Subject: Small drill press for home workshops and schools

We'd like a benchtop drill press with a vise, for people who drill steel, wood and plastics now and then. We expect to sell 5,000 a year. It is a cheap product, and price decides most sales.

It must take drills up to 13 mm, also in mild steel. We already buy a 13 mm keyless chuck with a B16 socket (62 mm long, 43 mm across), and this machine should use it. Owners replace worn chucks themselves, without straining the bearings. The slowest speed should be 650 rpm or less and the fastest at least 2,300, with no gap of more than 1.7 times in between. Supply is an ordinary 230 V, 50 Hz socket.

We need 45 mm of feed that returns by itself, and 600 N of push at the drill for a hand pull under 100 N. The drill should reach the middle of a 170 mm wide plate, and tall work needs 200 mm under the chuck. Holes up to 45 degrees to either side must be possible. The vise should open to 65 mm. The taper that carries the chuck may run out by 0.1 mm at most.

Many customers have a bench 600 mm deep with cupboards 750 mm above it. Everything, changing speed included, must be possible there. One person carries the machine, so 25 kg with the vise is the limit.

It must not restart by itself after a power cut. The drive must not run while anyone can reach into it, and sleeves, hair and chips must be kept from the chuck without hiding the drill's point. Use is indoors, among chips and dust.

We run an iron foundry with a machine shop. Our assemblers are semi-skilled, so no fit may depend on scraping or shimming.

## Design

**What 13 mm in steel asks for**

A 13 mm drill in mild steel wants a cutting speed near 23 m/min, so about 550 rpm. With a cutting pressure of 3,000 N/mm², usual for such thin chips, and a feed of 0.06 mm per turn it takes 3,000 × 0.06 × 13² / 8 = 3.8 N m. The brief asks for 600 N of push; I size the frame and feed for 700 N.

A 300 W induction motor at 1,400 rpm gives 2.05 N m. Electronic speed control would leave me about that same 2.05 N m at 550 rpm, little more than half of what the drill needs. A belt on stepped pulleys multiplies it: 2.05 × 97.5 / 38.5 = 5.2 N m. The belt wins, and it is cheap.

A 230 W motor would give only 4.0 N m at the spindle, and a belt loss of 5% would use up all that this leaves over the drill's 3.8. The larger motor costs more and weighs about 0.9 kg more. I allow 15 mm for its longer core; it can't be thicker, as the case lies 2.5 mm from its plate.

Spread from 553 to 2,596 rpm, four steps would lie 1.67 apart, only just inside the limit. A fifth groove costs 10 mm of height and brings the widest step down to 1.5. The pairs are 38.5/97.5, 50/87, 64/74, 77/61 and 89/48 mm, for 553, 805, 1,211, 1,767 and 2,596 rpm. With the shafts 227.5 mm apart, all five need a belt between 671.7 and 672.5 mm long, so one 672 mm belt fits them all.

**A frame that closes on itself**

The thrust runs from chuck through quill, pinion, head, column and table back to the work. The column therefore sees 700 N × 126.5 mm = 89 N m. A solid 48 mm bar would weigh 6.7 kg; a ground tube with 1.6 mm of wall weighs 0.9 kg and is stressed to 36 N/mm², bending and pull together. Over the 208 mm between table bracket and head it bends by 0.08 degrees at 700 N, and over 320 mm, with the work on the base, by 0.12. I accept that for hand drilling and keep the 5.8 kg.

Base, column flange, head, bracket, table and vise are sand-cast iron, which is our own trade. That asks for 1.5 degrees of draft on most walls and about 2 mm of stock on machined faces. The table turns on an M12 bolt whose axis points at the column. With the table centred the thrust passes through that axis, so friction needn't hold the tilt against it. With the table swung aside it must, and that grip is to be tested at 700 N. The bracket is a split collar with a folding lever.

**A spindle that moves while its pulley stays**

If the pulley sat on the spindle, the belt would have to follow the stroke. If it only slid on the spindle, the belt's pull would bend the spindle. I give the pulley a sleeve of its own in two 6203 bearings in the head, and the spindle slides through it on four splines. At full stroke 23 mm of spline is still engaged, and 5.2 N m presses its flanks with only about 8 N/mm².

The 6203 is 40 mm outside, so I make the quill 40 mm too. One straight bore then holds the bearings and guides the quill, with no steps to align and nothing to shim. The quill has 109 mm of guide when up and 59 mm at full stroke. A dog-point screw in a groove stops it turning, and is set from outside.

The pinion has 12 teeth of module 1.5, so its working radius is 9 mm. A hand in the middle of a grip pulls at 93.5 mm. For 600 N that is 5.4 N m, plus an estimated 0.5 N m for the return spring: 63 N before friction.

The spindle is C45, with its B16 nose and both journals ground in one holding. A collar stands 4 mm above the chuck's back, so two wedges push the chuck off against the spindle itself and the bearings feel nothing.

**Changing speed under a cupboard**

The belt's cover is 390 mm long over its lid. Hinged at the rear, the lid would stand about 900 mm above the bench. Hinged along its left side it reaches 662 mm. The motor hangs behind the column on a pivoted plate that swings 12 degrees each way: forward to slacken the belt, back to tighten it. A spring on a rod sets the belt's pull and a thumb screw locks it, so tension doesn't depend on the owner's feel.

The spring also has to make the belt grip the smallest pulley, where 2.05 N m pulls with 106 N. It pushes with 85 N at 76.5 mm from the pivot and the belt pulls at 38 mm, so both strands together carry 85 × 76.5 / 38 = 171 N: 139 N in one and 32 N in the other, or 4.3 to 1. With a friction of only 0.2 the groove holds 5.9 to 1. A spring with a free length of 88 mm would leave 6.3 to 1, and the belt could slip, so I make it 94 mm.

Tray and lid are drawn from 0.6 mm sheet. The pulleys are die-cast aluminium, hollow, with 3 mm under every groove but the motor's smallest; only belt grooves and bores are turned. Turning them from bar would put most of the metal into the chip bin, 5,000 times a year.

**Keeping hands out**

A no-volt release switch stays off after a power cut. The lid switch lies in the live core ahead of it, so lifting the lid drops it out and shutting the lid starts nothing. The lid switch sits in the switch box's roof and is pressed by a blade through a slot in the tray, so no mains wire enters the belt's room. Two clear polycarbonate shields hang from a collar on the quill and travel with the chuck. Collar and carrier are moulded in glass-filled nylon, the switch box in flame-retardant ABS.

I buy the motor, chuck, belt, ball bearings, switches, hinges, cord bushings and standard fasteners.

**Putting it together**

The column is pressed into its flange down to a shoulder and bolted to the base; the bracket and table slide on. The head is built up on the bench: sleeve with bearings, quill with spindle, pinion and return spring, tensioner and motor, switch box, guard, tray, wiring, pulleys, belt and lid. Two nuts set the spring cap's float on any casting. The head then drops onto the column until its shoulder rests on the tube, and two set screws lock it. Handles, chuck and vise come last.

**Against the brief**

The model that follows still lacks five changes called for below, the lid's captive screw, a cover for the motor shaft's window, the guard's switch, its rear shield and the vise's bolts, and it can't be released without them all.

- Chuck: met; the nose is a B16 taper.
- 13 mm in mild steel: to be tested. It needs 3.8 N m, and after a belt loss of 5% the spindle has 5.2 × 0.95 = 4.9 N m. Feeding harder than about 0.06 × 4.9 / 3.8 = 0.077 mm per turn overloads the motor.
- Speeds: met; 553 to 2,596 rpm, at most 1.5 apart.
- Supply: met; 230 V, about 460 W.
- Feed: met for travel, 50 mm. The hand pull works out at 63 N before friction; whether it stays under 100 N with friction has to be measured. The unaided return is to be tested, since the spring's torque is an estimate.
- Reach: met on the table; 102.5 mm to the column. Flat on the table it is 96 mm, because the bracket's collar stands 2 mm proud, against the 85 mm needed. On the base the column's flange leaves only 78 mm, so a wide plate must lie on blocks there.
- Height under the chuck: met; 231 mm to the base with the table swung aside, 225 mm under the shield.
- Angled holes: met; the scale reads 45 degrees each way. There is no stop, so the user sets the angle by scale.
- Vise: met; 75 mm.
- Runout of 0.1 mm: to be tested; I aim for 0.05.
- Bench and cupboard: met; 558 mm deep with the vise fully open, its handle stretched out and the motor swung right back, 662 mm high with the lid up.
- Mass: met; the pieces, vise included, add up to 19.3 kg, and the vise's bolts add 0.1 kg.
- Chuck change and restart: the old chuck comes off with no load on the bearings, but a blow to seat the new one would go through the lower one. It must be pressed on with the feed, against wood on the table; whether 700 N seats it is to be tested. Restart is met by the layout; the switching is to be tested on the first machines.
- Drive access: not met yet; lifting the lid cuts the power, but with no brake the pulleys run on for a moment. The lid needs a long captive screw that presses the lid switch in place of the blade, lets it open in the first turns and frees the lid only when the pulleys stand still; their run-down has to be timed, and changing speed will take longer. Even with the lid shut, fingertips fit the 9 mm between motor and tray and reach the window round the turning shaft; it needs a cover that swings with the motor.
- Chuck guard: not met yet. With the guard down it covers the front and both sides, but its rear is open, and no switch stops the motor when it is up. It needs one, in series with the lid switch, on a cord that follows the quill; the switch's seat at the guard's hinge and the cord's path over the whole stroke have to be worked out. A fixed shield under the collar has to close the rear. The drill's point stays in sight, as the shields are clear.
- Chips and dust: to be tested; the ball bearings are shielded, but rack and splines have only their grease.
- No scraping or shimming: met; what needs setting is set by screws and nuts.
- Price: not costed.

The weak spots are my own trades. Thrust lifts the head, and mainly the grip of two set screws on a thin tube holds it down; the table bracket also holds by friction. Both need a test at 700 N. A jammed drill can spin a loose vise, so two M10 × 30 bolts are to be packed with it, with nuts and with 30 mm washers that span the table's 17 mm slots; they aren't in the model yet. The risk stays if the owner leaves them out, so the manual must call for them. The motor has no brake, and the spindle coasts after the stop button; if timing shows that the chuck still turns when a hand can get past the raised guard, a brake must be added. The thin tray gives a little if someone leans on its rear end.

design.py (build123d, millimetres) builds the pieces and their assembly, and ends with product, the parts list, where each made piece names the folder of its shop programs. Part 1 of 5:

FILE: design.py
"""Benchtop drill press, five speeds, with vise.

The column stands on x = y = 0. +x is the machine's front, +y the side of the feed handles.
Names that end in _Z are heights above the bench; those in _H are heights within a piece.
"""

from math import acos, atan2, cos, degrees, hypot, pi, radians, sin, tan

from build123d import *


X, Y, Z = Vector(1, 0, 0), Vector(0, 1, 0), Vector(0, 0, 1)
CUT = Mode.SUBTRACT
SIDES = (-1, 1)
PLAY = 0.05  # running fits, off the shaft
TIGHT = 0.01  # bearing seats
PIN_GRIP = 0.02  # holes reamed under size for dowels
CLEAR = {3: 3.4, 4: 4.5, 5: 5.5, 6: 6.6, 8: 9, 10: 10.5, 12: 12.5}  # clearance holes
TAPS = {3: (0.5, 2.5), 4: (0.7, 3.3), 5: (0.8, 4.2), 6: (1, 5), 8: (1.25, 6.8), 10: (1.5, 8.5), 12: (1.75, 10.2)}  # pitch, tap drill
NUTS = {3: (5.5, 2.4), 4: (7, 3.2), 6: (10, 5.2), 8: (13, 6.8)}  # ISO 4032: across flats, height
THIN_NUTS = {8: (13, 4), 10: (16, 5)}  # ISO 4035
NUT_INSERTS = {3: 1.6, 4: 1.8, 6: 1.8, 8: 2.4}  # the nylon rings of lock nuts
IRON_WALL = 4.5
DRAFT, FILLET, BLEND, STOCK = 1.5, 3, 2.2, 2  # sand castings: degrees, inside corners, roots of bosses, and what is left on a face to machine
LEAN = tan(radians(DRAFT))
EDGE_BREAK = 0.4  # on the castings' cut edges that a hand meets
PLASTIC_WALL, MOULD_DRAFT, LEAST_DRAFT, SHUT_OFF = 2.4, 1, 0.6, 3
PLASTIC_FILLET, TAPPING_PILOT = 0.7, 2.3

# Base and column
BASE_REAR, BASE_FRONT, BASE_HALF = -65.5, 210.5, 88.5
BASE_CORNER_X, BASE_REAR_HALF, BASE_CHAMFER, BASE_CORNER_R = -29, 48, 12, 10.5
BASE_Z, DECK_Z, BASE_DRAFT, BASE_FRONT_DRAFT = 35, 33, 4.5, 10
PAD_X = 64
FOOT_LIP, FOOT_DRAFT, RELIEF_H = 2, 25, 6.5
SIDE_RELIEF, FRONT_RELIEF = (87, 175), (-36, 36)
BASE_SLOT_X, BASE_SLOT_Y, BASE_SLOT_W, BASE_SLOT_END, SLOT_DRAFT = (86, 171, 186), 56, 15, 23, 2
BENCH_X, BENCH_Y, BENCH_BOSS_D = 51, 61, 24
BENCH_HOLES = [(BENCH_X, s * BENCH_Y) for s in SIDES]
BENCH_POST_D = 17  # a post under each bench hole takes the bolt's pull straight down to the sole
BASE_UNDER_Z, BASE_RIB_Z, BASE_BOSS_Z, BASE_WALL, RIB_T = 29, 17, 20.5, 4, 3.6
FLANGE_D, FLANGE_H, FLANGE_HUB_D, FLANGE_HUB_H = 97, 7, 59, 22
FLANGE_SPOT_D, SPOT_FACE = 16, 0.5  # seats of the bolt heads
SPIGOT_D, SPIGOT_H, COLUMN_FOOT_H = 56, 26, 23  # the socket goes on down through the base, to a shoulder for the tube
FLANGE_BOLTS = [(39 * cos(radians(a)), 39 * sin(radians(a))) for a in (60, 180, 300)]
COLUMN_D, COLUMN_BORE, COLUMN_TOP_Z = 48, 44.7, 481  # ground from cold-drawn, straightened precision tube 48.3 +0.3/0
COLUMN_GRIP = 0.05  # s6 in the flange's H7
COLLAR_D = 61  # round the column, on bracket and head

# Table and bracket
TILT_Z, TILT_X, TILT_D, TILT_NECK_D, TILT_NECK_R, TILT_RANGE = 140, 45, 53, 49, 6, 45
BRACKET_HALF, BRACKET_LEAD_IN, SLIT, CLAMP_SPOT_D = 29, 1.2, 2, 16
CLAMP_X, CLAMP_H, CLAMP_HALF, CLAMP_LUG_D = -36.5, 2, 16, 21
CLAMP_REACH, CLAMP_LEAN, CLAMP_HANDLE, HANDLE_WAIST, HANDLE_GROOVE = 23, 26, 67, 18.5, 46.5
HANDLE_D, HANDLE_PIN, HANDLE_END, FORK_W, FORK_DEPTH = 12, 3, 5, 4, 8.5  # both folding handles, from their rivets
TONGUE_T, TONGUE_LENGTH, TONGUE_HOLE, FORK_D, FORK_HOLE = 3.8, 8.5, 3.2, 11, 3.1
CLAMP_BLADE_W, CLAMP_BLADE, CLAMP_BLADE_R = 10, 18.5, 4  # the clamp screw's tongue runs out into its collar
TABLE_Z, TABLE_LENGTH, TABLE_HALF, TABLE_SKIRT, TABLE_PLATE = 167, 165, 79, 19, 4.5
TABLE_TAB, TABLE_TAB_HALF, TABLE_BOSS = 5, 27, 10
TABLE_SLOT_X, TABLE_SLOT_Y, TABLE_SLOT_W = (28, 142), 54, 17
TABLE_HOLE_D, INDEX_LENGTH, INDEX_DEPTH = 16, 6, 0.4
TABLE_RIB_Y, TABLE_EDGE_Y, TILT_SEAT_HALF, TILT_SEAT_H, TILT_SEAT_R = 22, 40, 17.5, 12, 6.5
SCALE_T, TICK_W, TICK_DEPTH = 0.5, 0.3, 0.2
TILT_SCALE_W, TILT_SCALE_SPAN, TILT_RIVET_ANGLE, TILT_RIVET_HOLE = 8, 60, 53, 2.2
TILT_SCALE_X = TILT_X - TILT_SCALE_W / 2 - 0.5
TILT_TICKS = [(angle, 2.5 if angle % 10 else 4) for angle in range(-TILT_RANGE, TILT_RANGE + 1, 5)]  # angle, length
STUD_D, STUD_LENGTH, STUD_GRIP, STUD_DEPTH = 2, 5, 0.06, 7  # ISO 8746, and its hole

# Head
SPINDLE_X = 126.5
HEAD_Z, HEAD_H, HEAD_HALF = 377, 108, 28.5
HEAD_WALL, BROW_X, BROW_H = 4, 143, 115  # the brow shuts the back of the switch box
HEAD_REAR, HEAD_FRONT = -30, 152
HEAD_WAIST_H, HEAD_CHIN_H, HEAD_HEEL_H = 17, 5, 6
NECK_D, NECK_H = 50, 151  # carries the sleeve bearings
CLIP_GROOVE_D, CLIP_GROOVE_W = 42.5, 1.85  # for DIN 472 40 x 1.75
HEAD_MOUTH_X, HEAD_WINDOW_X, HEAD_WINDOW_HALF, SOCKET_SHOULDER = (33, 98), (35, 76), 19, 4  # openings of the core
PINION_BARREL_R = 15.5
COLUMN_LANDS_H, HEAD_HOLLOW_X = (32, 88), (19.5, 111)  # the core runs between the lands, and this far round the barrels of column and quill
LOCK_SCREWS_H, LOCK_BOSS_Y = (25, 97), 34
PIVOT_X, PIVOT_Y, PIVOT_LUGS_Z, PIVOT_LUG_T, PIVOT_LUG_R, PIVOT_HOLE = -27, -38, (405, 473), 8, 9, 8.2
LUG_ROOT_Y = -28.7  # the lugs are milled from their tips to here
DEPTH_X, DEPTH_Y, DEPTH_LUG_Z = 143, -39, 390
GUIDE_Z, GUIDE_BOSS_Y, GUIDE_DEPTH, GUIDE_W = 395, 31, 2.5, 5.6
DOG_D, DOG_LENGTH = 5.5, 4  # ISO 4028 M8

# Quill, spindle and chuck
STROKE = 50
QUILL_D, QUILL_Z, QUILL_LENGTH = 40, 341, 146
QUILL_NOSE_D, QUILL_SEAM_H, BUFFER_RING, BUFFER_T = 42, 17, (39, 46), 4
QUILL_FLANGE_D, QUILL_FLANGE_T = 46.5, 2  # backs the whole of the buffer, as the head's sole does from above
QUILL_STEP_D, QUILL_SKIRT = 38, 7.5  # holds the guard collar between a shoulder and a circlip, against the pull of the depth stop
QUILL_GROOVE_D = 36  # for DIN 471 38 x 1.75
QUILL_PLAY, QUILL_BORE, RACK_GAPS = 0.03, 28, range(-2, 12)  # f6 in H7; the gaps count from the pinion
QUILL_BEARING, SLEEVE_BEARING = (12, 18.4, 32, 10), (17, 24.4, 40, 12)  # 6201, 6203: bore, inner ring, outside, width
B16_D, B16_LENGTH, B16_OVER, B16_SLOPE = 15.733, 24, 4, 0.05  # DIN 238
CHUCK_Z, CHUCK_LENGTH, CHUCK_D, CHUCK_CAPACITY = 328.5, 62, 43, 13
CHUCK_RING_H, CHUCK_CONE_H, CHUCK_MOUTH_R, CHUCK_NOSE_R = 11.5, 42.5, 13, 10.5
CHUCK_CORE_R, CHUCK_CORE_H, CHUCK_THROAT_R, CHUCK_THROAT_H, CHUCK_NUT_R, CHUCK_NUT_H, CHUCK_FLUTES = 15, 47.5, 8.5, 30, 17, (24, 28), 18
SPINDLE_TOP_Z, SPINDLE_COLLAR_D = 570, 17.6
WEDGE_COLLAR_D, WEDGE_COLLAR_H = 21.6, 5  # stands out of the quill's skirt, for the wedges that free the chuck
SHAFT_GROOVE_D, SHAFT_GROOVE_W = 11.5, 1.1  # for DIN 471 12 x 1
SPLINE_D, SPLINE_W, SPLINE_ROOT, SPLINES = 11.8, 3, 4.4, 4

# Belt drive
SLEEVE_Z, SPACER_H, OUTER_SPACER, BORE_CLIP_T = 495, 4, (35, 39), 1.75
SLEEVE_GROOVE_D, SLEEVE_LAND = 16.2, 3.5  # for DIN 471 17 x 1, and the seat's length past the bearings
SLEEVE_BORE, SLEEVE_LEAD_IN, SLEEVE_COLLAR_D, SLEEVE_COLLAR_H, SLEEVE_RELIEF_D, SLEEVE_RELIEF_W = 12.2, 3.5, 22, 3, 14.7, 2
SLEEVE_STACK = 2 * SLEEVE_BEARING[3] + SPACER_H
SPINDLE_STEPS, MOTOR_STEPS = (97.5, 87, 74, 61, 48), (38.5, 50, 64, 77, 89)  # pitch diameters, from below
PULLEY_Z, GROOVE_PITCH, GROOVE_DEPTH, PULLEY_WALL = 502, 10, 7, 3
PULLEY_H = GROOVE_PITCH * len(SPINDLE_STEPS)
BELT_W, BELT_T, BELT_CORD, BELT_FLANK = 8, 5, 2, tan(radians(19))
CONE_H, CONE_GRIP, PULLEY_THREAD, PULLEY_NUT_FLATS, PULLEY_NUT_H = 20, 0.015, 16, 22, 7
MOTOR_RPM, MOTOR_TORQUE = 1400, 2.05

# Motor and tensioner
MOTOR_X, MOTOR_Z, MOTOR_D, COWL_D = -101, 315, 113, 119
COWL_H, MOTOR_H, MOTOR_NOSE_H = 55, 159, 169
COWL_FACE_R, COWL_SHOULDER_H, TIE_BOLT_R, TIE_BOLT_ANGLES = 45, 17, 43, range(43, 360, 90)
CAPACITOR_X, CAPACITOR_HALF, CAPACITOR_H, MOTOR_FOOT_HALF, MOTOR_FOOT_H = -77, 22, (75, 151), 28, (97, 155)
GRILLE_PITCH, GRILLE_HOLE = 9, 5.5
MOTOR_SHAFT_D, MOTOR_FLAT, MOTOR_SHAFT_Z = 14, 6, 535
MOTOR_FOOT_X, MOTOR_PLATE_T, MOTOR_PLATE_HALF = -42, 2.5, 48
EAR_X, EAR_Y, EAR_R, EAR_HOLE, LEAF_INSET = 9, 7, 8, 8.3, 7
MOTOR_SCREWS = [(y, z) for y in (-22, 22) for z in (420, 460)]
GLAND_Z, GLAND_Y = 463, -63
MOTOR_SWING = 12  # degrees each way: back it takes up 13.5 of belt, forward it gives 18 of slack to shift it
TENSION_Y, TENSION_Z, TENSION_BOSS_Y = 38.5, 458, 49
TENSION_BOSS_X, TENSION_LUG_X = (18, 32), (64, 73)  # the rod runs in both
TENSION_D, TENSION_LENGTH, TENSION_HEAD_D, TENSION_HEAD_T = 8, 129, 14, 3
TENSION_PAD_D, TENSION_PAD_T, TENSION_DOME, TENSION_SEAT_D = 12, 3, 1.5, 14
TENSION_PEG_D, TENSION_PEG, TENSION_PEG_GRIP = 4, 3, 0.1
TENSION_TRAVEL, TENSION_CLIP, TENSION_GROOVE_W = 16.5, (7, 14, 0.9), 0.95  # each way; DIN 6799 7
TENSION_ROD_X = MOTOR_FOOT_X + MOTOR_PLATE_T + TENSION_PAD_T
TENSION_SPRING_X = (TENSION_ROD_X + TENSION_HEAD_T, TENSION_BOSS_X[0])
TENSION_SPRING_D, TENSION_WIRE, TENSION_COILS, TENSION_FREE = 13, 1.5, 17, 94  # long and soft, so that the belt's pull hardly changes over the take-up

# Feed
MODULE, PINION_TEETH, PINION_SHIFT, BACKLASH, PRESSURE_ANGLE = 1.5, 12, 0.3, 0.1, 20
PINION_X, PINION_Z, PINION_HALF = 98.5, 407, 9
PITCH_R = MODULE * PINION_TEETH / 2
TIP_R = PITCH_R + MODULE * (1 + PINION_SHIFT)
FEED_TURN = degrees(STROKE / PITCH_R)
JOURNAL_D, PINION_END_D, ARBOR_D = 22, 14, 10
ARBOR_THREAD, ARBOR_RELIEF_D, ARBOR_RELIEF_W, ARBOR_SLIT, JOURNAL_Y, HUB_PIN_D = 8, 6.4, 2, 0.8, 21, 4
FEED_BOSS_D, FEED_BOSS_Y, HUB_Y, HUB_END_Y, HUB_D, HUB_PIN_Y, HUB_STUB_Y = 37, 36.5, 36.7, 83, 24, 48, 58
SPOKE_Y, SPOKE_CONE, SPOKE_ANGLES, SPOKE_THREAD, HUB_CONE_H = 72, 23.5, (41, 161, 281), 12.5, 10
SPOKE_D, SPOKE_EDGE, SPOKE_START, GRIP_START, GRIP_LENGTH = 8, 0.7, 3, 61, 82
GRIP_SOCKET, GRIP_THREAD = 16, 20  # a plain socket, and the thread behind it
GRIP_NECK, GRIP_KNOB = (8, 9.5), (20.5, 75.5)  # corners of the profile: radius, height
GRIP_RIBS, GRIP_COVES = [(11.5, 14), (14.5, 32), (17, 52)], [(7.5, 22.5), (9.5, 41), (12.5, 62)]
GRIP_RIB_R, GRIP_COVE_R, GRIP_KNOB_R, GRIP_FACE_R, GRIP_DISH = 3, 11, 6, 13, 0.8
CAP_Y, CAP_D, CAP_H, CAP_T, CAP_R, CAP_PLAY, SHAFT_END_Y = -29, 42, 16, 1, 3, 0.6, -61
CAP_NOTCH_W, CAP_NOTCH_H, CAP_NOTCHES = 6, 3.5, (45, 135)  # two pairs, at these angles from the hook
SPIRAL_W, SPIRAL_T, SPIRAL_R, SPIRAL_GROWTH, SPIRAL_HALVES, SPIRAL_BEND = 10, 0.6, 6.5, 0.5, 22, 1.5
SPIRAL_Y, SPIRAL_TANG, HOOK_ANGLE, HOOK_R, HOOK_TURN, HOOK_LIP = -33, 4, -45, 22.5, 100, 6
CAP_NIB_W, CAP_NIB_H, CAP_FLOAT, ARBOR_END_Y = 3.8, 2.5, 0.2, -40  # the thread runs on into the cap, so the jam nuts set its float on any casting
CAP_NUT_Y = CAP_Y - CAP_H - CAP_FLOAT
DEPTH_ROD_D, STOP_NUT_Z = 10, 418
DEPTH_STUD_D, DEPTH_STUD, DEPTH_POCKET_D, DEPTH_POCKET_H, DEPTH_WASHER = 6, 12.7, 14.6, 9.5, (6.4, 12, 1.6)
POINTER_PEG_D, POINTER_PEG, POINTER_GRIP = 6.5, 5.3, 0.08
POINTER_Z, POINTER_D, POINTER_H, POINTER_ROOF, POINTER_REACH, POINTER_BLADE = 450, 12, 8, 2.2, 15.5, 2.4

# Belt cover
COVER_REAR, COVER_FRONT, COVER_HALF, COVER_R = -169.5, 208.5, 70, 11
SEAM_Z, TRAY_Z, LID_Z, TOP_Z = 515, 493, 567, 575
COVER_T, COVER_DRAFT, TRAY_RIM, LID_RIM, LID_LIP = 0.6, 6, 3.2, 6.1, 2.5
LID_EDGE_R = 0.2  # on both edges of the lip that the lid is lifted by
CROWN_REAR, CROWN_FRONT, CROWN_HALF = -156, 190, 55
TRAY_SEATS, TRAY_SEAT_W, TRAY_THREAD = [(-21, 21), (86, 17)], 13, 14  # x, and y of the screws
TRAY_SCREWS = [(x, s * y) for x, y in TRAY_SEATS for s in SIDES]
TRAY_WASHER, TRAY_SHAFT_ROOM = (5.3, 15, 1.2), 12  # ISO 7093; round the motor's axis
BEAD_R, BEAD_H, BEAD_HALF, BEAD_OFFSET = 7, 3.8, 55, 15.5
BEADS_X = (TRAY_SEATS[0][0] - BEAD_OFFSET, TRAY_SEATS[0][0] + BEAD_OFFSET, TRAY_SEATS[1][0] - BEAD_OFFSET)
HINGES_X, HINGE_LENGTH, HINGE_T, HINGE_R = (-60, 120), 100, 1, 2
KNUCKLE_W, LID_KNUCKLES, HINGE_HEEL, LID_OPEN = 20, (-20, 20), 3.4, 90  # the hinges stop the lid, and spread its moment along both thin walls
HINGE_Y, HINGE_Z = -COVER_HALF - TRAY_RIM, SEAM_Z - HINGE_R
HINGE_RIVETS, HINGE_RIVET_DROP, HINGE_RIVET_HOLE = (-40, -8, 8, 40), 9, 3.2
CATCH_X, CATCH_W, CATCH_T, CATCH_RIVETS, CATCH_RIVET_H = sum(HINGES_X) / 2, 18, 0.5, (-4, 4), 22
CATCH_SLOT_H, CATCH_BITE = (-14, -9), 2
LID_SWITCH_X, LID_SWITCH_BODY, LID_SWITCH_RIM, PLUNGER_H, PLUNGER_TRAVEL = 193, (8, 20, 10), 1, 2, 2  # long, wide, deep
STRIKER_T, STRIKER_W, STRIKER_SLOT = 0.8, 14, (5, 30)  # the slot takes the blade as it swings in unloaded, but no finger
STRIKER_ARM_X, STRIKER_ARM_H, STRIKER_RIVETS_H = 178, 14, (22, 31)
CORD_D, CORD_GRIP, CORD_SADDLE_W, CORD_OFFSET, SHEATH_INSIDE = 6.6, 5.8, 7.2, 7.5, 17  # H05VV-F 3G0.75
CORD_CLAMPS, CORD_CLAMP_W, CORD_CLAMP_PILOT = [(46, -37, 65), (104, 45, 15)], 10, 3.2  # x, y, heading of the cords
BUSHING_HOLE, BUSHING_HEAD, BUSHINGS = 11, (13, 3), [(178, 482), (164, 482)]  # x, z: mains cord, motor cord

# Switch box
BOX_Z, BOX_H, BOX_DEPTH, BOX_HALF, BOX_FALL = 385, 107, 52, 23.5, 4.5
BOX_FLARE_HALF, BOX_FLARE_X, BOX_FLARE_H, BOX_NOSE_HALF = 32, (1.5, 10), 9, 22.7
BOX_SOLE_X, BOX_STEP_X, BOX_STEP_H, BOX_EDGE = 17, 32, (10, 26), 2
BOX_WEB_H, BOX_WINDOW_H, BOX_BOSS_D, BOX_BOSS_H = (68, 89.5), 43, 6.2, 9.5
SWITCH_Z, SWITCH_PLATE_T, SWITCH_PLATE_H = 456.5, 2.5, 62
SWITCH_BODY = (22, 40, 20)  # wide, high, deep
BEZEL_H, BUTTON_W, BUTTON_H, BUTTON_PITCH, BUTTON_TRAVEL = 12, 20, 18, 19.5, 3
TERMINAL_ROWS, TERMINAL_PITCH = (-10, 10), 12  # motor, mains
PLATE_SCREWS = [(-18, 26.5), (18, -26.5)]
BOX_SCREW_Y, BOX_THREAD, LOCK_WASHER_T = 15, 7, 0.5  # blind holes, beside the quill's bore
BOX_SCREWS, EARTH_SCREWS = [[(s * BOX_SCREW_Y, z) for s in SIDES] for z in (464, 445)]
DEPTH_SCALE_Z, DEPTH_SCALE_T = 447, 0.6  # height of its zero, thickness
DEPTH_TICKS = [(h, 3 if h % 10 else 6) for h in range(-STROKE, 21, 2)]  # height, length

# Chuck guard
GUARD_COLLAR_R, GUARD_COLLAR_H, GUARD_COLLAR_EDGE, COLLAR_EAR_R = 42, 13, 1.2, 9.2
COLLAR_WALL, COLLAR_RIB, COLLAR_HUB_T, COLLAR_HUB_DROP, COLLAR_WEB_R = 3.5, 2.8, 4.4, 2.5, (29, 38)  # hub and ribs reach down into the carrier
COLLAR_RIBS = (-60, -30, -10, 10, 25, 45)  # degrees from each ear; one more lies under the knuckle
PINCH_X, PINCH_END, PINCH_HALF, PINCH_POCKET, PINCH_SLIT = -47.5, -54, 9.5, 3, 3
PINCH_CORE_X, PINCH_CORE_D = -41.3, 2.8  # a pin cores the root of each lug
PINCH_ROOT_R = 3  # rounds each lug into the ring, short of the screw's head
CARRIER_Z, CARRIER_H, CARRIER_R, CARRIER_T, CARRIER_LEG = 319, 22, 42, 3, 40
GUARD_HINGE_X, GUARD_HINGE_Z, KNUCKLE_HALF, GUARD_EAR_T, GUARD_OPEN = 49, 338, 8.5, 3.3, 150
KNUCKLE_HOLE, GUARD_EAR_HOLE = 4.15, 4.05
SHIELD_T, SHIELD_LEG, SHIELD_SCREW_X, SHIELD_SCREW_Z = 2, 28, -9, 326
UPPER_SHIELD_Z, LOWER_SHIELD_Z, WING_Z = (268, 336), (260, 318), 275
SHIELD_CORNER, SHIELD_DROP, SHIELD_SLOT_W = 3, 33, 4.4
WING_HOLE, WING_HOLE_R, WING_BOLT_D, WING_BOLT_HEAD, WING_BOLT_NECK = 4.2, 0.5, 4, (9, 2.2), 3  # square holes keep the wing nuts' bolts from turning
UPPER_SHIELD_R = CARRIER_R - CARRIER_T
LOWER_SHIELD_R = UPPER_SHIELD_R + PLAY + SHIELD_T
GUARD_SPRING_D, GUARD_WIRE, GUARD_COILS, GUARD_PEG_D = 6, 0.8, 28, 3.4  # each pulls 8 N with the guard shut, 17 N at dead centre and 12 N with it open
GUARD_LOOP_R = (GUARD_SPRING_D - GUARD_WIRE) / 2
GUARD_FREE = GUARD_COILS * GUARD_WIRE + 4 * GUARD_LOOP_R  # the close-wound coils and both loops
GUARD_PEG_ROOT, GUARD_PEG_ROOT_D = 9.5, 4.8
GUARD_EYE_D, GUARD_EYE_HOLE, GUARD_EYE_T, GUARD_EYE_ARM, GUARD_EYE_LEAN, GUARD_EYE_ROOT = 6.4, 3, 3, 14, 15, 2
GUARD_PEG_SEAT, GUARD_EYE_SEAT = 0.45, 3.05  # from the peg's axis and the eye's to the middles of the loops
GUARD_SPRING_ENDS = ((49.5, 58, 337), (52, 18, 352.5))  # carrier's peg, collar's eye: radius, angle, height; dead centre is at 89 degrees
CARRIER_HOLE_X, CARRIER_HOLE_Z, CARRIER_HOLE_D = 0, 329, 2.5

# Vise
VISE_X, VISE_LENGTH, VISE_HALF, VISE_FLANGE_H = 59, 147, 65, 9
VISE_SLOTS_X, VISE_SLOT_W = ((13, 63.5), (83.5, 134)), 11
WAY_HALF, WAY_H, WAY_T, WAY_GAP, WAY_GAP_R = 25, 27, 7, 24, 5.5
BED_H, GUSSET_T, GUSSET_Y = 24, 4.5, 55
SOLE_RELIEF_HALF, SOLE_RELIEF_H = 42, 4
JAW_HALF, JAW_H, FIXED_JAW = 37.5, 48, (3, 19)
JAW_CORE_X, JAW_CORE_HALF = (6.5, 14.5), 18  # the fixed jaw is cored between its screws
JAW_PLATE_T, JAW_PLATE_H, JAW_VEE, JAW_VEE_H, JAW_T, JAW_FOOT = 4, 20, 1.2, 7, 10, 19
JAW_SCREW_Y, JAW_SCREW_H, JAW_THREAD, JAW_SINK_D = 24, 38, 7.1, 8.96  # ISO 10642 M4
VISE_OPEN, VISE_CAPACITY = 49, 75
VISE_AXIS_H, VISE_BOSS, VISE_BOSS_R, VISE_BOSS_HALF, VISE_BOSS_DRAFT, VISE_BOSS_ROOT = 35, 19, 11.5, 15.5, 7, 6
VISE_SCREW_D, VISE_LEAD, VISE_SCREW_LENGTH, VISE_THREAD = 12, 3, 124, (12, 111)  # Tr12 x 3
VISE_ROOT_D, VISE_ROOT_W, VISE_NUT_BORE, VISE_NUT_D, VISE_NUT_W = 8.5, 1, 9.3, 12.5, 1.1  # floors of the grooves in screw and nut
VISE_TIP_D, VISE_TIP_X, VISE_GROOVE, JAW_BOSS_X, JAW_SHOE_HALF = 8, 10, 5, JAW_FOOT + STOCK, 16.5
VISE_NECK_D, VISE_NECK = 5, (VISE_GROOVE - 2.25, VISE_GROOVE + 2.75)
VISE_HANDLE = 76
VISE_SCREW_X = FIXED_JAW[1] + 2 * JAW_PLATE_T + VISE_OPEN + VISE_TIP_X
KEEPER_X, KEEPER_HALF, KEEPER_T, KEEPER_PLAY, KEEPER_THREAD, KEEPER_SCREWS = (-2, 23), 17, 4, 0.1, 7.5, [(7, -6.5), (7, 6.5)]
WAY_X = (FIXED_JAW[1] + 1, FIXED_JAW[1] + 2 * JAW_PLATE_T + VISE_CAPACITY + JAW_FOOT)
KEEPER_WAY_X, KEEPER_WAY_HALF = (WAY_X[0] + 4, WAY_X[1] + 5), KEEPER_HALF + 1.5


# Planes, sketches and features that many pieces use


def level(z):
    """Plan view at a height: (x, y), facing up."""
    return Plane.XY.offset(z)


def side(y):
    """Side view: (x, z), facing -y."""
    return Plane.XZ.offset(-y)


def front(x):
    """Front view: (y, z), facing +x."""
    return Plane.YZ.offset(x)


def aim(at, way, across=None):
    """The place whose z points along way and whose x points across."""
    return Location(Plane(at, x_dir=across, z_dir=way))


def polar(radius, angle):
    return radius * cos(radians(angle)), radius * sin(radians(angle))


def outline(plane, *corners):
    """A polygon; a corner's third number rounds it."""
    with BuildSketch(plane) as sketch:
        with BuildLine():
            Polyline(*[c[:2] for c in corners], close=True)
        make_face()
        for u, v, radius in (c for c in corners if len(c) == 3 and c[2]):
            fillet(sketch.vertices().sort_by_distance((u, v, 0))[0], radius)
    return sketch.sketch


def both_sides(*corners):
    """Corners on one side of the first axis, and their mirror images."""
    return [*corners, *[(c[0], -c[1], *c[2:]) for c in reversed(corners)]]


def both_flanks(*corners):
    """Corners on one side of the second axis, and their mirror images."""
    return [*corners, *[(-c[0], *c[1:]) for c in reversed(corners)]]


def all_round(*corners):
    """A closed outline as a path that starts and ends in the middle of its last side."""
    start = [(a + b) / 2 for a, b in zip(corners[0][:2], corners[-1][:2])]
    return [tuple(start), *corners, tuple(start)]


def panel(plane, u0, u1, v0, v1, radius=0):
    return outline(plane, (u0, v0, radius), (u1, v0, radius), (u1, v1, radius), (u0, v1, radius))


def slot(plane, a, b, width):
    with BuildSketch(plane) as sketch:
        SlotCenterPoint(((a[0] + b[0]) / 2, (a[1] + b[1]) / 2), b, width)
    return sketch.sketch


def disc(at, way, d):
    with BuildSketch(Plane(at, z_dir=way)) as sketch:
        Circle(d / 2)
    return sketch.sketch


def hexagon(plane, flats):
    with BuildSketch(plane) as sketch:
        RegularPolygon(flats / 2, 6, major_radius=False)
    return sketch.sketch


def folded(plane, t, *corners):
    """The section of a bent strip. The corners lie on its middle line; their third number is the inside radius."""
    points = [Vector(*c[:2]) for c in corners]
    lefts = [Z.cross(b - a).normalized() for a, b in zip(points, points[1:])]
    faces = [], []
    for corner, point, before, after in zip(corners, points, [lefts[0], *lefts], [*lefts, lefts[-1]]):
        for s, face in zip(SIDES, faces):
            at = point + (before + after) * (s * t / 2 / (1 + before.dot(after)))
            face.append((at.X, at.Y, *[r + t * (s * before.cross(after).Z < 0) for r in corner[2:]]))
    return outline(plane, *faces[0], *reversed(faces[1]))


def dee(z, radius, leg):
    """A half disc toward +x that goes on straight toward -x."""
    with BuildSketch(level(z)) as sketch:
        with BuildLine():
            Polyline((0, radius), (-leg, radius), (-leg, -radius), (0, -radius))
            ThreePointArc((0, -radius), (radius, 0), (0, radius))
        make_face()
    return sketch.sketch


def block(x0, x1, y0, y1, z0, z1, mode=Mode.ADD):
    extrude(panel(level(z0), x0, x1, y0, y1), z1 - z0, mode=mode)


def boss(at, way, d, length, draft=0):
    extrude(disc(at, way, d), length, taper=draft)


def bore(at, way, d, depth):
    bores([at], way, d, depth)


def bores(places, way, d, depth):
    extrude([disc(at, way, d).face() for at in places], depth, mode=CUT)


def drill_depth(d, thread_depth):
    """To the tap drill's point, under a blind thread."""
    pitch, core = TAPS[d]
    return thread_depth + 1.6 * pitch + core / 2 * tan(radians(20))


def tapped(at, way, d, depth):
    """A blind thread, with the tap drill's end under it."""
    pitch, core = TAPS[d]
    turned((0, 0), (d / 2, 0), (d / 2, depth), (core / 2, depth), (core / 2, depth + 1.6 * pitch), (0, drill_depth(d, depth)), at=at, way=way, mode=CUT)


def turned(*profile, at=(0, 0, 0), way=Z, mode=Mode.ADD):
    """Revolves (radius, height) corners about an axis."""
    frame = Plane(at, z_dir=way)
    revolve(outline(Plane(at, x_dir=frame.x_dir, z_dir=-frame.y_dir), *profile), Axis(at, way), mode=mode)


def cast_boss(at, way, d, height, draft=4):
    """A boss that blends into its wall."""
    turned((0, -2), (d / 2 + 2.5, -2), (d / 2 + 2.5, -0.4), (d / 2, 0.3, BLEND), (d / 2 - height * tan(radians(draft)), height), (0, height), at=at, way=way)


def lead_in(at, way, d, size=0.5):
    """Chamfers the mouth of a hole that runs along way."""
    turned((0, 0), (d / 2 + size, 0), (d / 2 - size, 2 * size), (0, 2 * size), at=at, way=way, mode=CUT)


def break_edges(z, looks, *paths):
    """Chamfers edges of a level face that looks up (1) or down (-1). Seen from above, the metal lies to the left of each path's corners."""
    e = EDGE_BREAK
    for corners in paths:
        with BuildLine(level(z)) as path:
            Polyline(*[c[:2] for c in corners])
            for x, y, radius in corners[1:-1]:
                fillet(path.vertices().sort_by_distance((x, y, 0))[0], radius)
        out = (Vector(corners[1][:2]) - Vector(corners[0])).cross(Z)
        across = Plane((*corners[0], z), x_dir=out, z_dir=out.cross(Z * looks))
        sweep(outline(across, (-2 * e, e), (e, -2 * e), (e, e)), path.line, mode=CUT)


def edges_at(part, axis, value):
    """The edges that lie in a plane across an axis."""
    return [e for e in part.edges() if all(abs((e @ t).dot(axis) - value) < 0.001 for t in (0, 0.4, 1))]


def faces_at(part, axis, value):
    """The flat faces that lie in a plane across an axis."""
    return [f for f in part.faces().filter_by(Plane((0, 0, 0), z_dir=axis)) if abs(f.center().dot(axis) - value) < 0.001]


def blend(part, radius, parting=0):
    """Rounds the corner in which the last feature meets the rest, but not in a face at y = parting."""
    fillet([e for e in part.edges(Select.NEW) if any(abs((e @ t).Y - parting) > 0.01 for t in (0, 0.4, 1))], radius)


def ring(inside, outside, height):
    with BuildPart() as piece:
        boss((0, 0, 0), Z, outside, height)
        bore((0, 0, 0), Z, inside, height)
    return piece.part


# Base and column


def base_corners(inset, setback=0):
    slant, nose, y = inset * tan(radians(22.5)), BASE_FRONT - setback, inset - BASE_HALF
    corners = ((BASE_REAR + inset, slant - BASE_REAR_HALF), (BASE_CORNER_X + slant, y),
               (nose - BASE_CHAMFER - slant, y), (nose - inset, BASE_CHAMFER + slant - BASE_HALF))
    return both_sides(*[(*corner, BASE_CORNER_R - inset) for corner in corners])


def base_plan(z, inset, setback=0):
    return outline(level(z), *base_corners(inset, setback))


def base_lean(z, inset=0):
    """The skirt's inset at a height, and how much further its front leans back."""
    sides, nose = (z * tan(radians(draft)) for draft in (BASE_DRAFT, BASE_FRONT_DRAFT))
    return inset + sides, nose - sides


def base_skirt(top, inset):
    loft([base_plan(0, inset), base_plan(top, *base_lean(top, inset))], ruled=True)


def base_slot(y):
    """A clamping slot, with a wide end for the bolt's head."""
    (rear, step, nose), narrow, wide = BASE_SLOT_X, BASE_SLOT_W / 2, BASE_SLOT_END / 2
    return [(u, y + v, r) for u, v, r in both_sides((rear, -narrow, 2), (step, -narrow, 1), (step, -wide, 2), (nose, -wide, 2))]


def base_relief(plane, start, end):
    """The arch between two feet."""
    return outline(plane, (start, 0), (end, 0), (end - RELIEF_H, RELIEF_H, FILLET), (start + RELIEF_H, RELIEF_H, FILLET))


def base_core():
    """The room under the deck. Ribs lead the column's moment from the bolt bosses to the bench posts and the skirt"""
    half, cross = RIB_T / 2, BENCH_X
    with BuildPart() as hollow:
        base_skirt(BASE_UNDER_Z, BASE_WALL)
        tee = both_sides((cross - half, -BASE_HALF), (cross + half, -BASE_HALF), (cross + half, -half, FILLET + 1.5), (BASE_FRONT, -half))
        extrude(outline(level(BASE_RIB_Z), *tee), BASE_Z - BASE_RIB_Z, taper=-2, mode=CUT)
        fillet([e for e in hollow.edges(Select.NEW) if abs((e % 0).Z) > 0.9], FILLET + 1)
        extrude([disc((x, y, 0), Z, BENCH_POST_D).face() for x, y in BENCH_HOLES], BASE_Z, taper=-DRAFT, mode=CUT)
        fillet([e for e in hollow.edges(Select.NEW) if abs((e % 0).Z) > 0.9], FILLET + 1)
        extrude(disc((0, 0, BASE_UNDER_Z - 3.5), Z, SPIGOT_D + 10), 4, taper=-3, mode=CUT)
        for x, y in FLANGE_BOLTS:
            extrude(disc((x, y, BASE_BOSS_Z), Z, 17), BASE_Z - BASE_BOSS_Z, taper=-3, mode=CUT)
            if x > 0:
                extrude(panel(level(BASE_BOSS_Z + 1), x, cross, y - half, y + half), BASE_Z - BASE_BOSS_Z, taper=-2, mode=CUT)
        fillet(edges_at(hollow, Z, BASE_UNDER_Z), FILLET)
        for s in SIDES:
            extrude(panel(level(BASE_UNDER_Z), PAD_X + 5, BASE_FRONT - 13, *sorted((s * 6, s * (BASE_HALF - 10))), 16), 1.5, taper=55)
        extrude(disc((0, 0, BASE_BOSS_Z), Z, SPIGOT_D - 2 * STOCK), BASE_Z + STOCK + 1 - BASE_BOSS_Z, taper=2)
        # Reliefs between the feet
        extrude(base_relief(side(0), *SIDE_RELIEF), 100, both=True)
        extrude(base_relief(front(BASE_FRONT), *FRONT_RELIEF), 15, both=True)
        for s in SIDES:
            extrude(outline(level(BASE_UNDER_Z), *base_slot(s * BASE_SLOT_Y)), BASE_Z + STOCK - BASE_UNDER_Z + 1, taper=SLOT_DRAFT)
    return hollow.part


def base_casting():
    """The outside as cast, parted at the sole."""
    pads, (x, y), r = BASE_Z + STOCK - DECK_Z, BENCH_HOLES[0], BENCH_BOSS_D / 2
    with BuildPart() as base:
        # The skirt flares at the rear foot and at both front feet.
        extrude(base_plan(0, -FOOT_LIP), 2 * RELIEF_H, taper=FOOT_DRAFT)
        extrude(panel(level(0), BASE_REAR + 4, SIDE_RELIEF[1] - 2 * RELIEF_H, -100, 100), 2 * RELIEF_H, taper=-BASE_DRAFT, mode=CUT)
        base_skirt(BASE_Z + STOCK, 0)
        # The deck lies below the work pad, which sends a tongue back to each bench hole.
        with BuildPart(mode=CUT) as deck:
            step = (PAD_X, -100), (PAD_X, y - r, 4), (x - r, y - r, r - 0.5), (x - r, y + r, r - 0.5), (PAD_X, y + r, 4)
            extrude(outline(level(DECK_Z), *both_sides((BASE_REAR - 10, -100), *step)), pads + 1, taper=-25)
            fillet(edges_at(deck, Z, DECK_Z), 2.4)
        within = base_plan(DECK_Z, IRON_WALL).face()
        fillet([e for e in base.edges() if e.center().Z > DECK_Z - 1 and not within.is_inside(((e @ 0.5).X, (e @ 0.5).Y, DECK_Z))], 2.5)
        cast_boss((0, 0, DECK_Z), Z, FLANGE_D + 5, pads, 20)
    return base.part


def base_sole_edges():
    """Round the flared feet, inside the skirt, and along each side from the rear foot to the arch."""
    rear, corner, *_ = base_corners(0)
    flank = both_sides(tuple(a + (b - a) / 6 for a, b in zip(rear[:2], corner[:2])), corner, (SIDE_RELIEF[0] + RELIEF_H, -BASE_HALF))
    return all_round(*base_corners(-FOOT_LIP)), all_round(*reversed(base_corners(BASE_WALL))), flank[:3], flank[3:]


def base_pad_edge():
    """From the deck's step on one side round the front to the other."""
    flank, nose = base_corners(*base_lean(BASE_Z))[2:4]
    return both_sides((PAD_X - 1, flank[1]), flank, nose)


def make_base():
    with BuildPart() as base:
        add(base_casting())
        add(base_core(), mode=CUT)
        split(bisect_by=level(BASE_Z), keep=Keep.BOTTOM)
        chamfer([e for pad in faces_at(base, Z, BASE_Z) for mouth in pad.inner_wires() for e in mouth.edges()], EDGE_BREAK)
        break_edges(BASE_Z, 1, base_pad_edge())
        break_edges(0, -1, *base_sole_edges())
        bore((0, 0, BASE_Z), -Z, SPIGOT_D, BASE_Z)
        lead_in((0, 0, BASE_Z), -Z, SPIGOT_D)
        bores([(x, y, BASE_Z) for x, y in FLANGE_BOLTS], -Z, 8, BASE_Z)
        for x, y in BENCH_HOLES:
            bore((x, y, BASE_Z), -Z, CLEAR[8], BASE_Z)
            lead_in((x, y, BASE_Z), -Z, CLEAR[8], EDGE_BREAK)
    return base.part


def flange_skin():
    """The cast faces, from the rim's foot over the hub."""
    rim, hub = FLANGE_D / 2, FLANGE_HUB_D / 2
    return [(rim, 0), (rim - 0.3, FLANGE_H + SPOT_FACE, 1.5), (hub + 0.5, FLANGE_H + SPOT_FACE, 1.5), (hub, FLANGE_HUB_H, 2)]


def flange_seat():
    """Spigot and sole."""
    spigot = (SPIGOT_D - 0.2) / 2
    return [(spigot - 0.5, -SPIGOT_H), (spigot, 0.5 - SPIGOT_H), (spigot, 0)]


def flange_socket():
    """The column's seat, from its mouth down to the shoulder."""
    seat = COLUMN_D / 2
    return [(seat + 0.5, FLANGE_HUB_H), (seat, FLANGE_HUB_H - 1), (seat, -COLUMN_FOOT_H), (COLUMN_BORE / 2, -COLUMN_FOOT_H)]


def make_column_flange():
    with BuildPart() as flange:
        turned((COLUMN_BORE / 2, -SPIGOT_H), *flange_seat(), *flange_skin(), *flange_socket())
        for x, y in FLANGE_BOLTS:
            bore((x, y, 0), Z, CLEAR[8], FLANGE_H)
            bore((x, y, FLANGE_H), Z, FLANGE_SPOT_D, FLANGE_HUB_H)
    return flange.part


def column_skin():
    """The ground outside of the tube, from its foot in the flange upward."""
    top, ground, seat = COLUMN_TOP_Z - BASE_Z, (COLUMN_D - PLAY) / 2, (COLUMN_D + COLUMN_GRIP) / 2
    return [(seat - 0.3, -COLUMN_FOOT_H), (seat, 1 - COLUMN_FOOT_H), (seat, FLANGE_HUB_H - 1), (ground, FLANGE_HUB_H), (ground, top - 1), (ground - 0.3, top)]


def make_column():
    with BuildPart() as column:
        turned((COLUMN_BORE / 2, -COLUMN_FOOT_H), *column_skin(), (COLUMN_BORE / 2, COLUMN_TOP_Z - BASE_Z))
    return column.part


# Table


STUD_WAYS = [Vector(0, *polar(1, 90 + s * TILT_RIVET_ANGLE)) for s in SIDES]


def bracket_casting():
    """Parted on y = 0, and solid: the core is taken out afterwards."""
    r, ends, face = TILT_D / 2, BRACKET_HALF, TILT_X + STOCK + 0.5
    with BuildPart() as bracket:
        extrude(slot(side(0), (CLAMP_X, CLAMP_H), (-12, CLAMP_H), CLAMP_LUG_D + 1), CLAMP_HALF + SPOT_FACE, taper=2)
        fillet(edges_at(bracket, Y, -CLAMP_HALF - SPOT_FACE), 2.4)
        with BuildPart() as collar:
            boss((0, 0, -COLLAR_D), Z, COLLAR_D, 2 * COLLAR_D)
            boss((0, 0, 0), X, TILT_NECK_D, TILT_X)
            fillet(collar.edges(Select.NEW), TILT_NECK_R)
            for end in (Plane((0, 0, s * ends), z_dir=(0, LEAN, -s)) for s in SIDES):
                split(bisect_by=end)
                fillet(edges_at(collar, end.z_dir, end.origin.dot(end.z_dir)), 1.5)
        split(bisect_by=Plane.XZ)
        fillet([e for e in bracket.edges() if e.center().X < 0 and abs(e.center().Z - CLAMP_H) < CLAMP_LUG_D / 2 + 1
                and all(abs(hypot((e @ t).X, (e @ t).Y) - COLLAR_D / 2) < 0.01 for t in (0, 0.5, 1))], FILLET)
        mirror(about=Plane.XZ)
        # The disc that the table tilts on
        turned((0, TILT_X - 12), (r - 3, TILT_X - 12), (r, TILT_X - 9, 1), (r, face + 1), (0, face + 1), way=X)
        for s in SIDES:
            split(bisect_by=Plane((face, 0, 0), z_dir=(-1, s * LEAN, 0)))
        # Stock for the clamp screw's seat
        boss((CLAMP_X, -CLAMP_HALF - SPOT_FACE, CLAMP_H), -Y, CLAMP_SPOT_D - 0.2, STOCK - SPOT_FACE, 10)
    return bracket.part


def make_table_bracket():
    with BuildPart() as bracket:
        add(bracket_casting())
        split(bisect_by=front(TILT_X), keep=Keep.BOTTOM)
        bore((0, 0, -BRACKET_HALF), Z, COLUMN_D, 2 * BRACKET_HALF)
        lead_in((0, 0, -BRACKET_HALF), Z, COLUMN_D, BRACKET_LEAD_IN)
        for way in STUD_WAYS:
            bore(X * TILT_SCALE_X + way * TILT_D / 2, -way, STUD_D, STUD_DEPTH)
        # The clamp screw passes the near half of the lug and draws the far half across the slit.
        block(CLAMP_X - CLAMP_LUG_D, 0, -SLIT / 2, SLIT / 2, -BRACKET_HALF - 1, BRACKET_HALF + 1, CUT)
        bore((CLAMP_X, -CLAMP_HALF, CLAMP_H), -Y, CLAMP_SPOT_D, CLAMP_HALF)
        bore((CLAMP_X, 0, CLAMP_H), -Y, CLEAR[8], CLAMP_HALF)
        bore((CLAMP_X, 0, CLAMP_H), Y, 8, 2 * CLAMP_HALF)
        bore((TILT_X, 0, 0), -X, 12, TILT_X)
    return bracket.part


def tongue(pivot, length=TONGUE_LENGTH, root=0):
    """Mills a screw's end to the tongue that its folding handle is riveted to."""
    for s in SIDES:
        cheek, out, foot, end = s * TONGUE_T / 2, s * HANDLE_D, pivot - length, pivot + HANDLE_D
        extrude(outline(front(0), (cheek, foot, root), (out, foot), (out, end), (cheek, end)), HANDLE_D, both=True, mode=CUT)
    bore((0, -HANDLE_D, pivot), Y, TONGUE_HOLE, 2 * HANDLE_D)


def fork():
    """Slits and drills a folding handle's end. The rivet lies on the origin, and its heads keep the cheeks from spreading."""
    block(-HANDLE_D, HANDLE_D, -FORK_W / 2, FORK_W / 2, -FORK_DEPTH, HANDLE_D, CUT)
    bore((0, -HANDLE_D, 0), Y, FORK_HOLE, 2 * HANDLE_D)


def clamp_screw_profile():
    """From the M8 tip to the collar's rim, and from there to the tongue's end."""
    tip, end, r = -2 * CLAMP_HALF, CLAMP_REACH + HANDLE_END, CLAMP_BLADE_W / 2
    return [(0, tip), (3.2, tip), (4, tip + 0.8), (4, 0), (7.5, 0)], [(7.5, 2.5, 0.5), (r, 3.5, 1), (r, end, 3), (0, end)]


def make_clamp_screw():
    stud, neck = clamp_screw_profile()
    with BuildPart() as screw:
        turned(*stud, *neck)
        tongue(CLAMP_REACH, CLAMP_BLADE, CLAMP_BLADE_R)
    return screw.part


def clamp_handle_profile():
    """Fork, waist, and a grip with one ring groove."""
    fork_r, grip_r = FORK_D / 2, HANDLE_D / 2 + 0.5
    waist = [(r, h - HANDLE_WAIST) for r, h in ((fork_r, 2), (fork_r - 0.7, 0.5), (fork_r - 0.7, -0.5), (grip_r, -2.5))]
    groove = [(r, h - HANDLE_GROOVE) for r, h in ((grip_r, 0.8), (grip_r - 0.4, 0), (grip_r, -0.8))]
    return [(0, HANDLE_END), (fork_r, HANDLE_END, 2), *waist, *groove, (grip_r, -CLAMP_HANDLE, 3), (0, -CLAMP_HANDLE)]


def make_clamp_handle():
    with BuildPart() as handle:
        turned(*clamp_handle_profile())
        fork()
    return handle.part


TABLE_TOP_H = TABLE_Z - TILT_Z
TABLE_RIM_H, TABLE_UNDER_H = TABLE_TOP_H - TABLE_SKIRT, TABLE_TOP_H - TABLE_PLATE
TILT_LUG_X = (-STOCK - 0.7, TABLE_BOSS + STOCK + 0.5)  # as cast


def table_ribs():
    """Two ribs that deepen toward the tilt lug"""
    foot = -9
    with BuildPart() as ribs:
        for s in SIDES:
            edges = [(s * TABLE_RIB_Y + k * (RIB_T / 2 + (h - foot) * LEAN * 0.75), h) for k, h in ((-1, foot), (1, foot), (1, TABLE_TOP_H), (-1, TABLE_TOP_H))]
            extrude(outline(front(0), *edges), TABLE_LENGTH)
        extrude(outline(side(0), (TABLE_BOSS - 2, foot), (60, TABLE_RIM_H + 3, 40), (TABLE_LENGTH - 3, TABLE_RIM_H + 7), (TABLE_LENGTH - 3, TABLE_UNDER_H + 1),
                        (TABLE_BOSS - 2, TABLE_UNDER_H + 1)), TABLE_HALF, both=True, mode=Mode.INTERSECT)
    return ribs.part


def table_plan():
    """The skirt's lower edge, from one side of the tab round to the other."""
    tab, side_y = -TABLE_TAB_HALF - 0.5, -TABLE_HALF - 0.5
    return both_sides((0, tab), (TABLE_TAB, tab - 4.5, 2), (TABLE_TAB, side_y, 7), (TABLE_LENGTH, side_y, 7))


def table_lining():
    """The same edge inside."""
    rear, y = TABLE_TAB + IRON_WALL, IRON_WALL - TABLE_HALF - 0.5
    return both_sides((TILT_LUG_X[1], -TABLE_TAB_HALF - 2.5, 6), (rear, -TABLE_TAB_HALF - 10.5, 6), (rear, y, 4), (TABLE_LENGTH - IRON_WALL, y, 4))


def table_mouth():
    return outline(level(TABLE_RIM_H), *table_lining())


def table_skirt_edges():
    """Both edges, as far as they are clear of the tilt lug."""
    outside, inside = [both_sides((plan[2][0], -TABLE_EDGE_Y), *plan[2:4]) for plan in (table_plan(), table_lining())]
    return outside, inside[::-1]

def table_core():
    """The room under the top, round the ribs and the boss of the centre hole"""
    with BuildPart() as hollow:
        extrude(table_mouth(), TABLE_UNDER_H - TABLE_RIM_H, taper=2)
        add(table_ribs(), mode=CUT)
        fillet([e for e in hollow.edges(Select.NEW) if abs((e % 0.5).Z) > 0.9], FILLET + 0.5)
        fillet(edges_at(hollow, Z, TABLE_UNDER_H), FILLET)
        turned((0, 0), (18, 0), (12, 3, 2), (0, 3), at=(SPINDLE_X - TILT_X, 0, TABLE_UNDER_H), way=-Z, mode=CUT)
        for s in SIDES:
            extrude(slot(level(TABLE_UNDER_H - 1), *[(x, s * TABLE_SLOT_Y) for x in TABLE_SLOT_X], TABLE_SLOT_W + 0.4), TABLE_PLATE + STOCK + 2, taper=SLOT_DRAFT)
    return hollow.part


def table_casting():
    """The outside as cast, parted at the skirt's lower edge."""
    (_, tab), (back, lug) = table_plan()[0], TILT_LUG_X
    with BuildPart() as table:
        # The tab at the rear carries the index mark, and under it the tilt lug.
        extrude(outline(level(TABLE_RIM_H), (back, tab), *table_plan(), (back, -tab)), TABLE_SKIRT + STOCK, taper=DRAFT)
        with BuildPart():
            extrude(panel(level(TABLE_RIM_H), back, lug, -TILT_D, TILT_D), -TABLE_RIM_H - TILT_D, taper=DRAFT)
            foot = -tab - (TABLE_RIM_H + TILT_D / 2) * 2 * LEAN
            extrude(outline(front(0), (tab, TABLE_RIM_H), (-foot, -TILT_D / 2, foot), (foot, -TILT_D / 2, foot), (-tab, TABLE_RIM_H)), TILT_D, both=True, mode=Mode.INTERSECT)
        add(table_ribs())
    return table.part


def make_table():
    """Its origin is the tilt axis, on the face that bears on the bracket."""
    with BuildPart() as table:
        add(table_casting())
        add(table_core(), mode=CUT)
        split(bisect_by=level(TABLE_TOP_H), keep=Keep.BOTTOM)
        split(bisect_by=front(0))
        bore((SPINDLE_X - TILT_X, 0, TABLE_TOP_H), -Z, TABLE_HOLE_D, TABLE_SKIRT)
        chamfer(edges_at(table, Z, TABLE_TOP_H), EDGE_BREAK)
        break_edges(TABLE_RIM_H, -1, *table_skirt_edges())
        extrude(outline(front(0), (-INDEX_DEPTH, TABLE_TOP_H), (0, TABLE_TOP_H - INDEX_DEPTH), (INDEX_DEPTH, TABLE_TOP_H)), INDEX_LENGTH, mode=CUT)
        # Seat of the tilt bolt's washer
        extrude(panel(level(TILT_SEAT_H), TABLE_BOSS, TABLE_BOSS + 20, -TILT_SEAT_HALF, TILT_SEAT_HALF, TILT_SEAT_R), -TILT_D, mode=CUT)
        bore((0, 0, 0), X, CLEAR[12], TABLE_BOSS)
    return table.part


def make_tilt_scale():
    """A strip rolled to the bracket's boss, with a tick each 5 degrees."""
    r, edge = TILT_D / 2, TILT_SCALE_W / 2
    with BuildPart() as strip:
        revolve(panel(Plane.XZ.rotated((-TILT_SCALE_SPAN, 0, 0)), -edge, edge, r, r + SCALE_T), Axis.X, 2 * TILT_SCALE_SPAN)
        extrude([panel(Plane.XY.rotated((angle, 0, 0)).offset(r + SCALE_T - TICK_DEPTH), edge - length, edge, -TICK_W / 2, TICK_W / 2).face()
                 for angle, length in TILT_TICKS], 1, mode=CUT)
        for way in STUD_WAYS:
            bore((0, 0, 0), way, TILT_RIVET_HOLE, TILT_D)
    return strip.part


# Head


PINION_H, TENSION_H, GUIDE_H, TRAY_SEAT_H = (z - HEAD_Z for z in (PINION_Z, TENSION_Z, GUIDE_Z, TRAY_Z))
THUMB_X, JOURNAL_DEPTH = sum(TENSION_BOSS_X) / 2, FEED_BOSS_Y + PINION_HALF + 4
CLIP_GROOVES_H = (SLEEVE_Z - HEAD_Z - BORE_CLIP_T, SLEEVE_Z - HEAD_Z + SLEEVE_STACK)
# Milled faces of the lugs: from x, to x, height, and the way that they look
LUG_FACES = [(DEPTH_X - 18, HEAD_FRONT + 2, DEPTH_LUG_Z - HEAD_Z, 1),
             *[(PIVOT_X - PIVOT_LUG_R - 3, PIVOT_X + 12, z - HEAD_Z - PIVOT_LUG_T * (s < 0), s) for z in PIVOT_LUGS_Z for s in SIDES]]
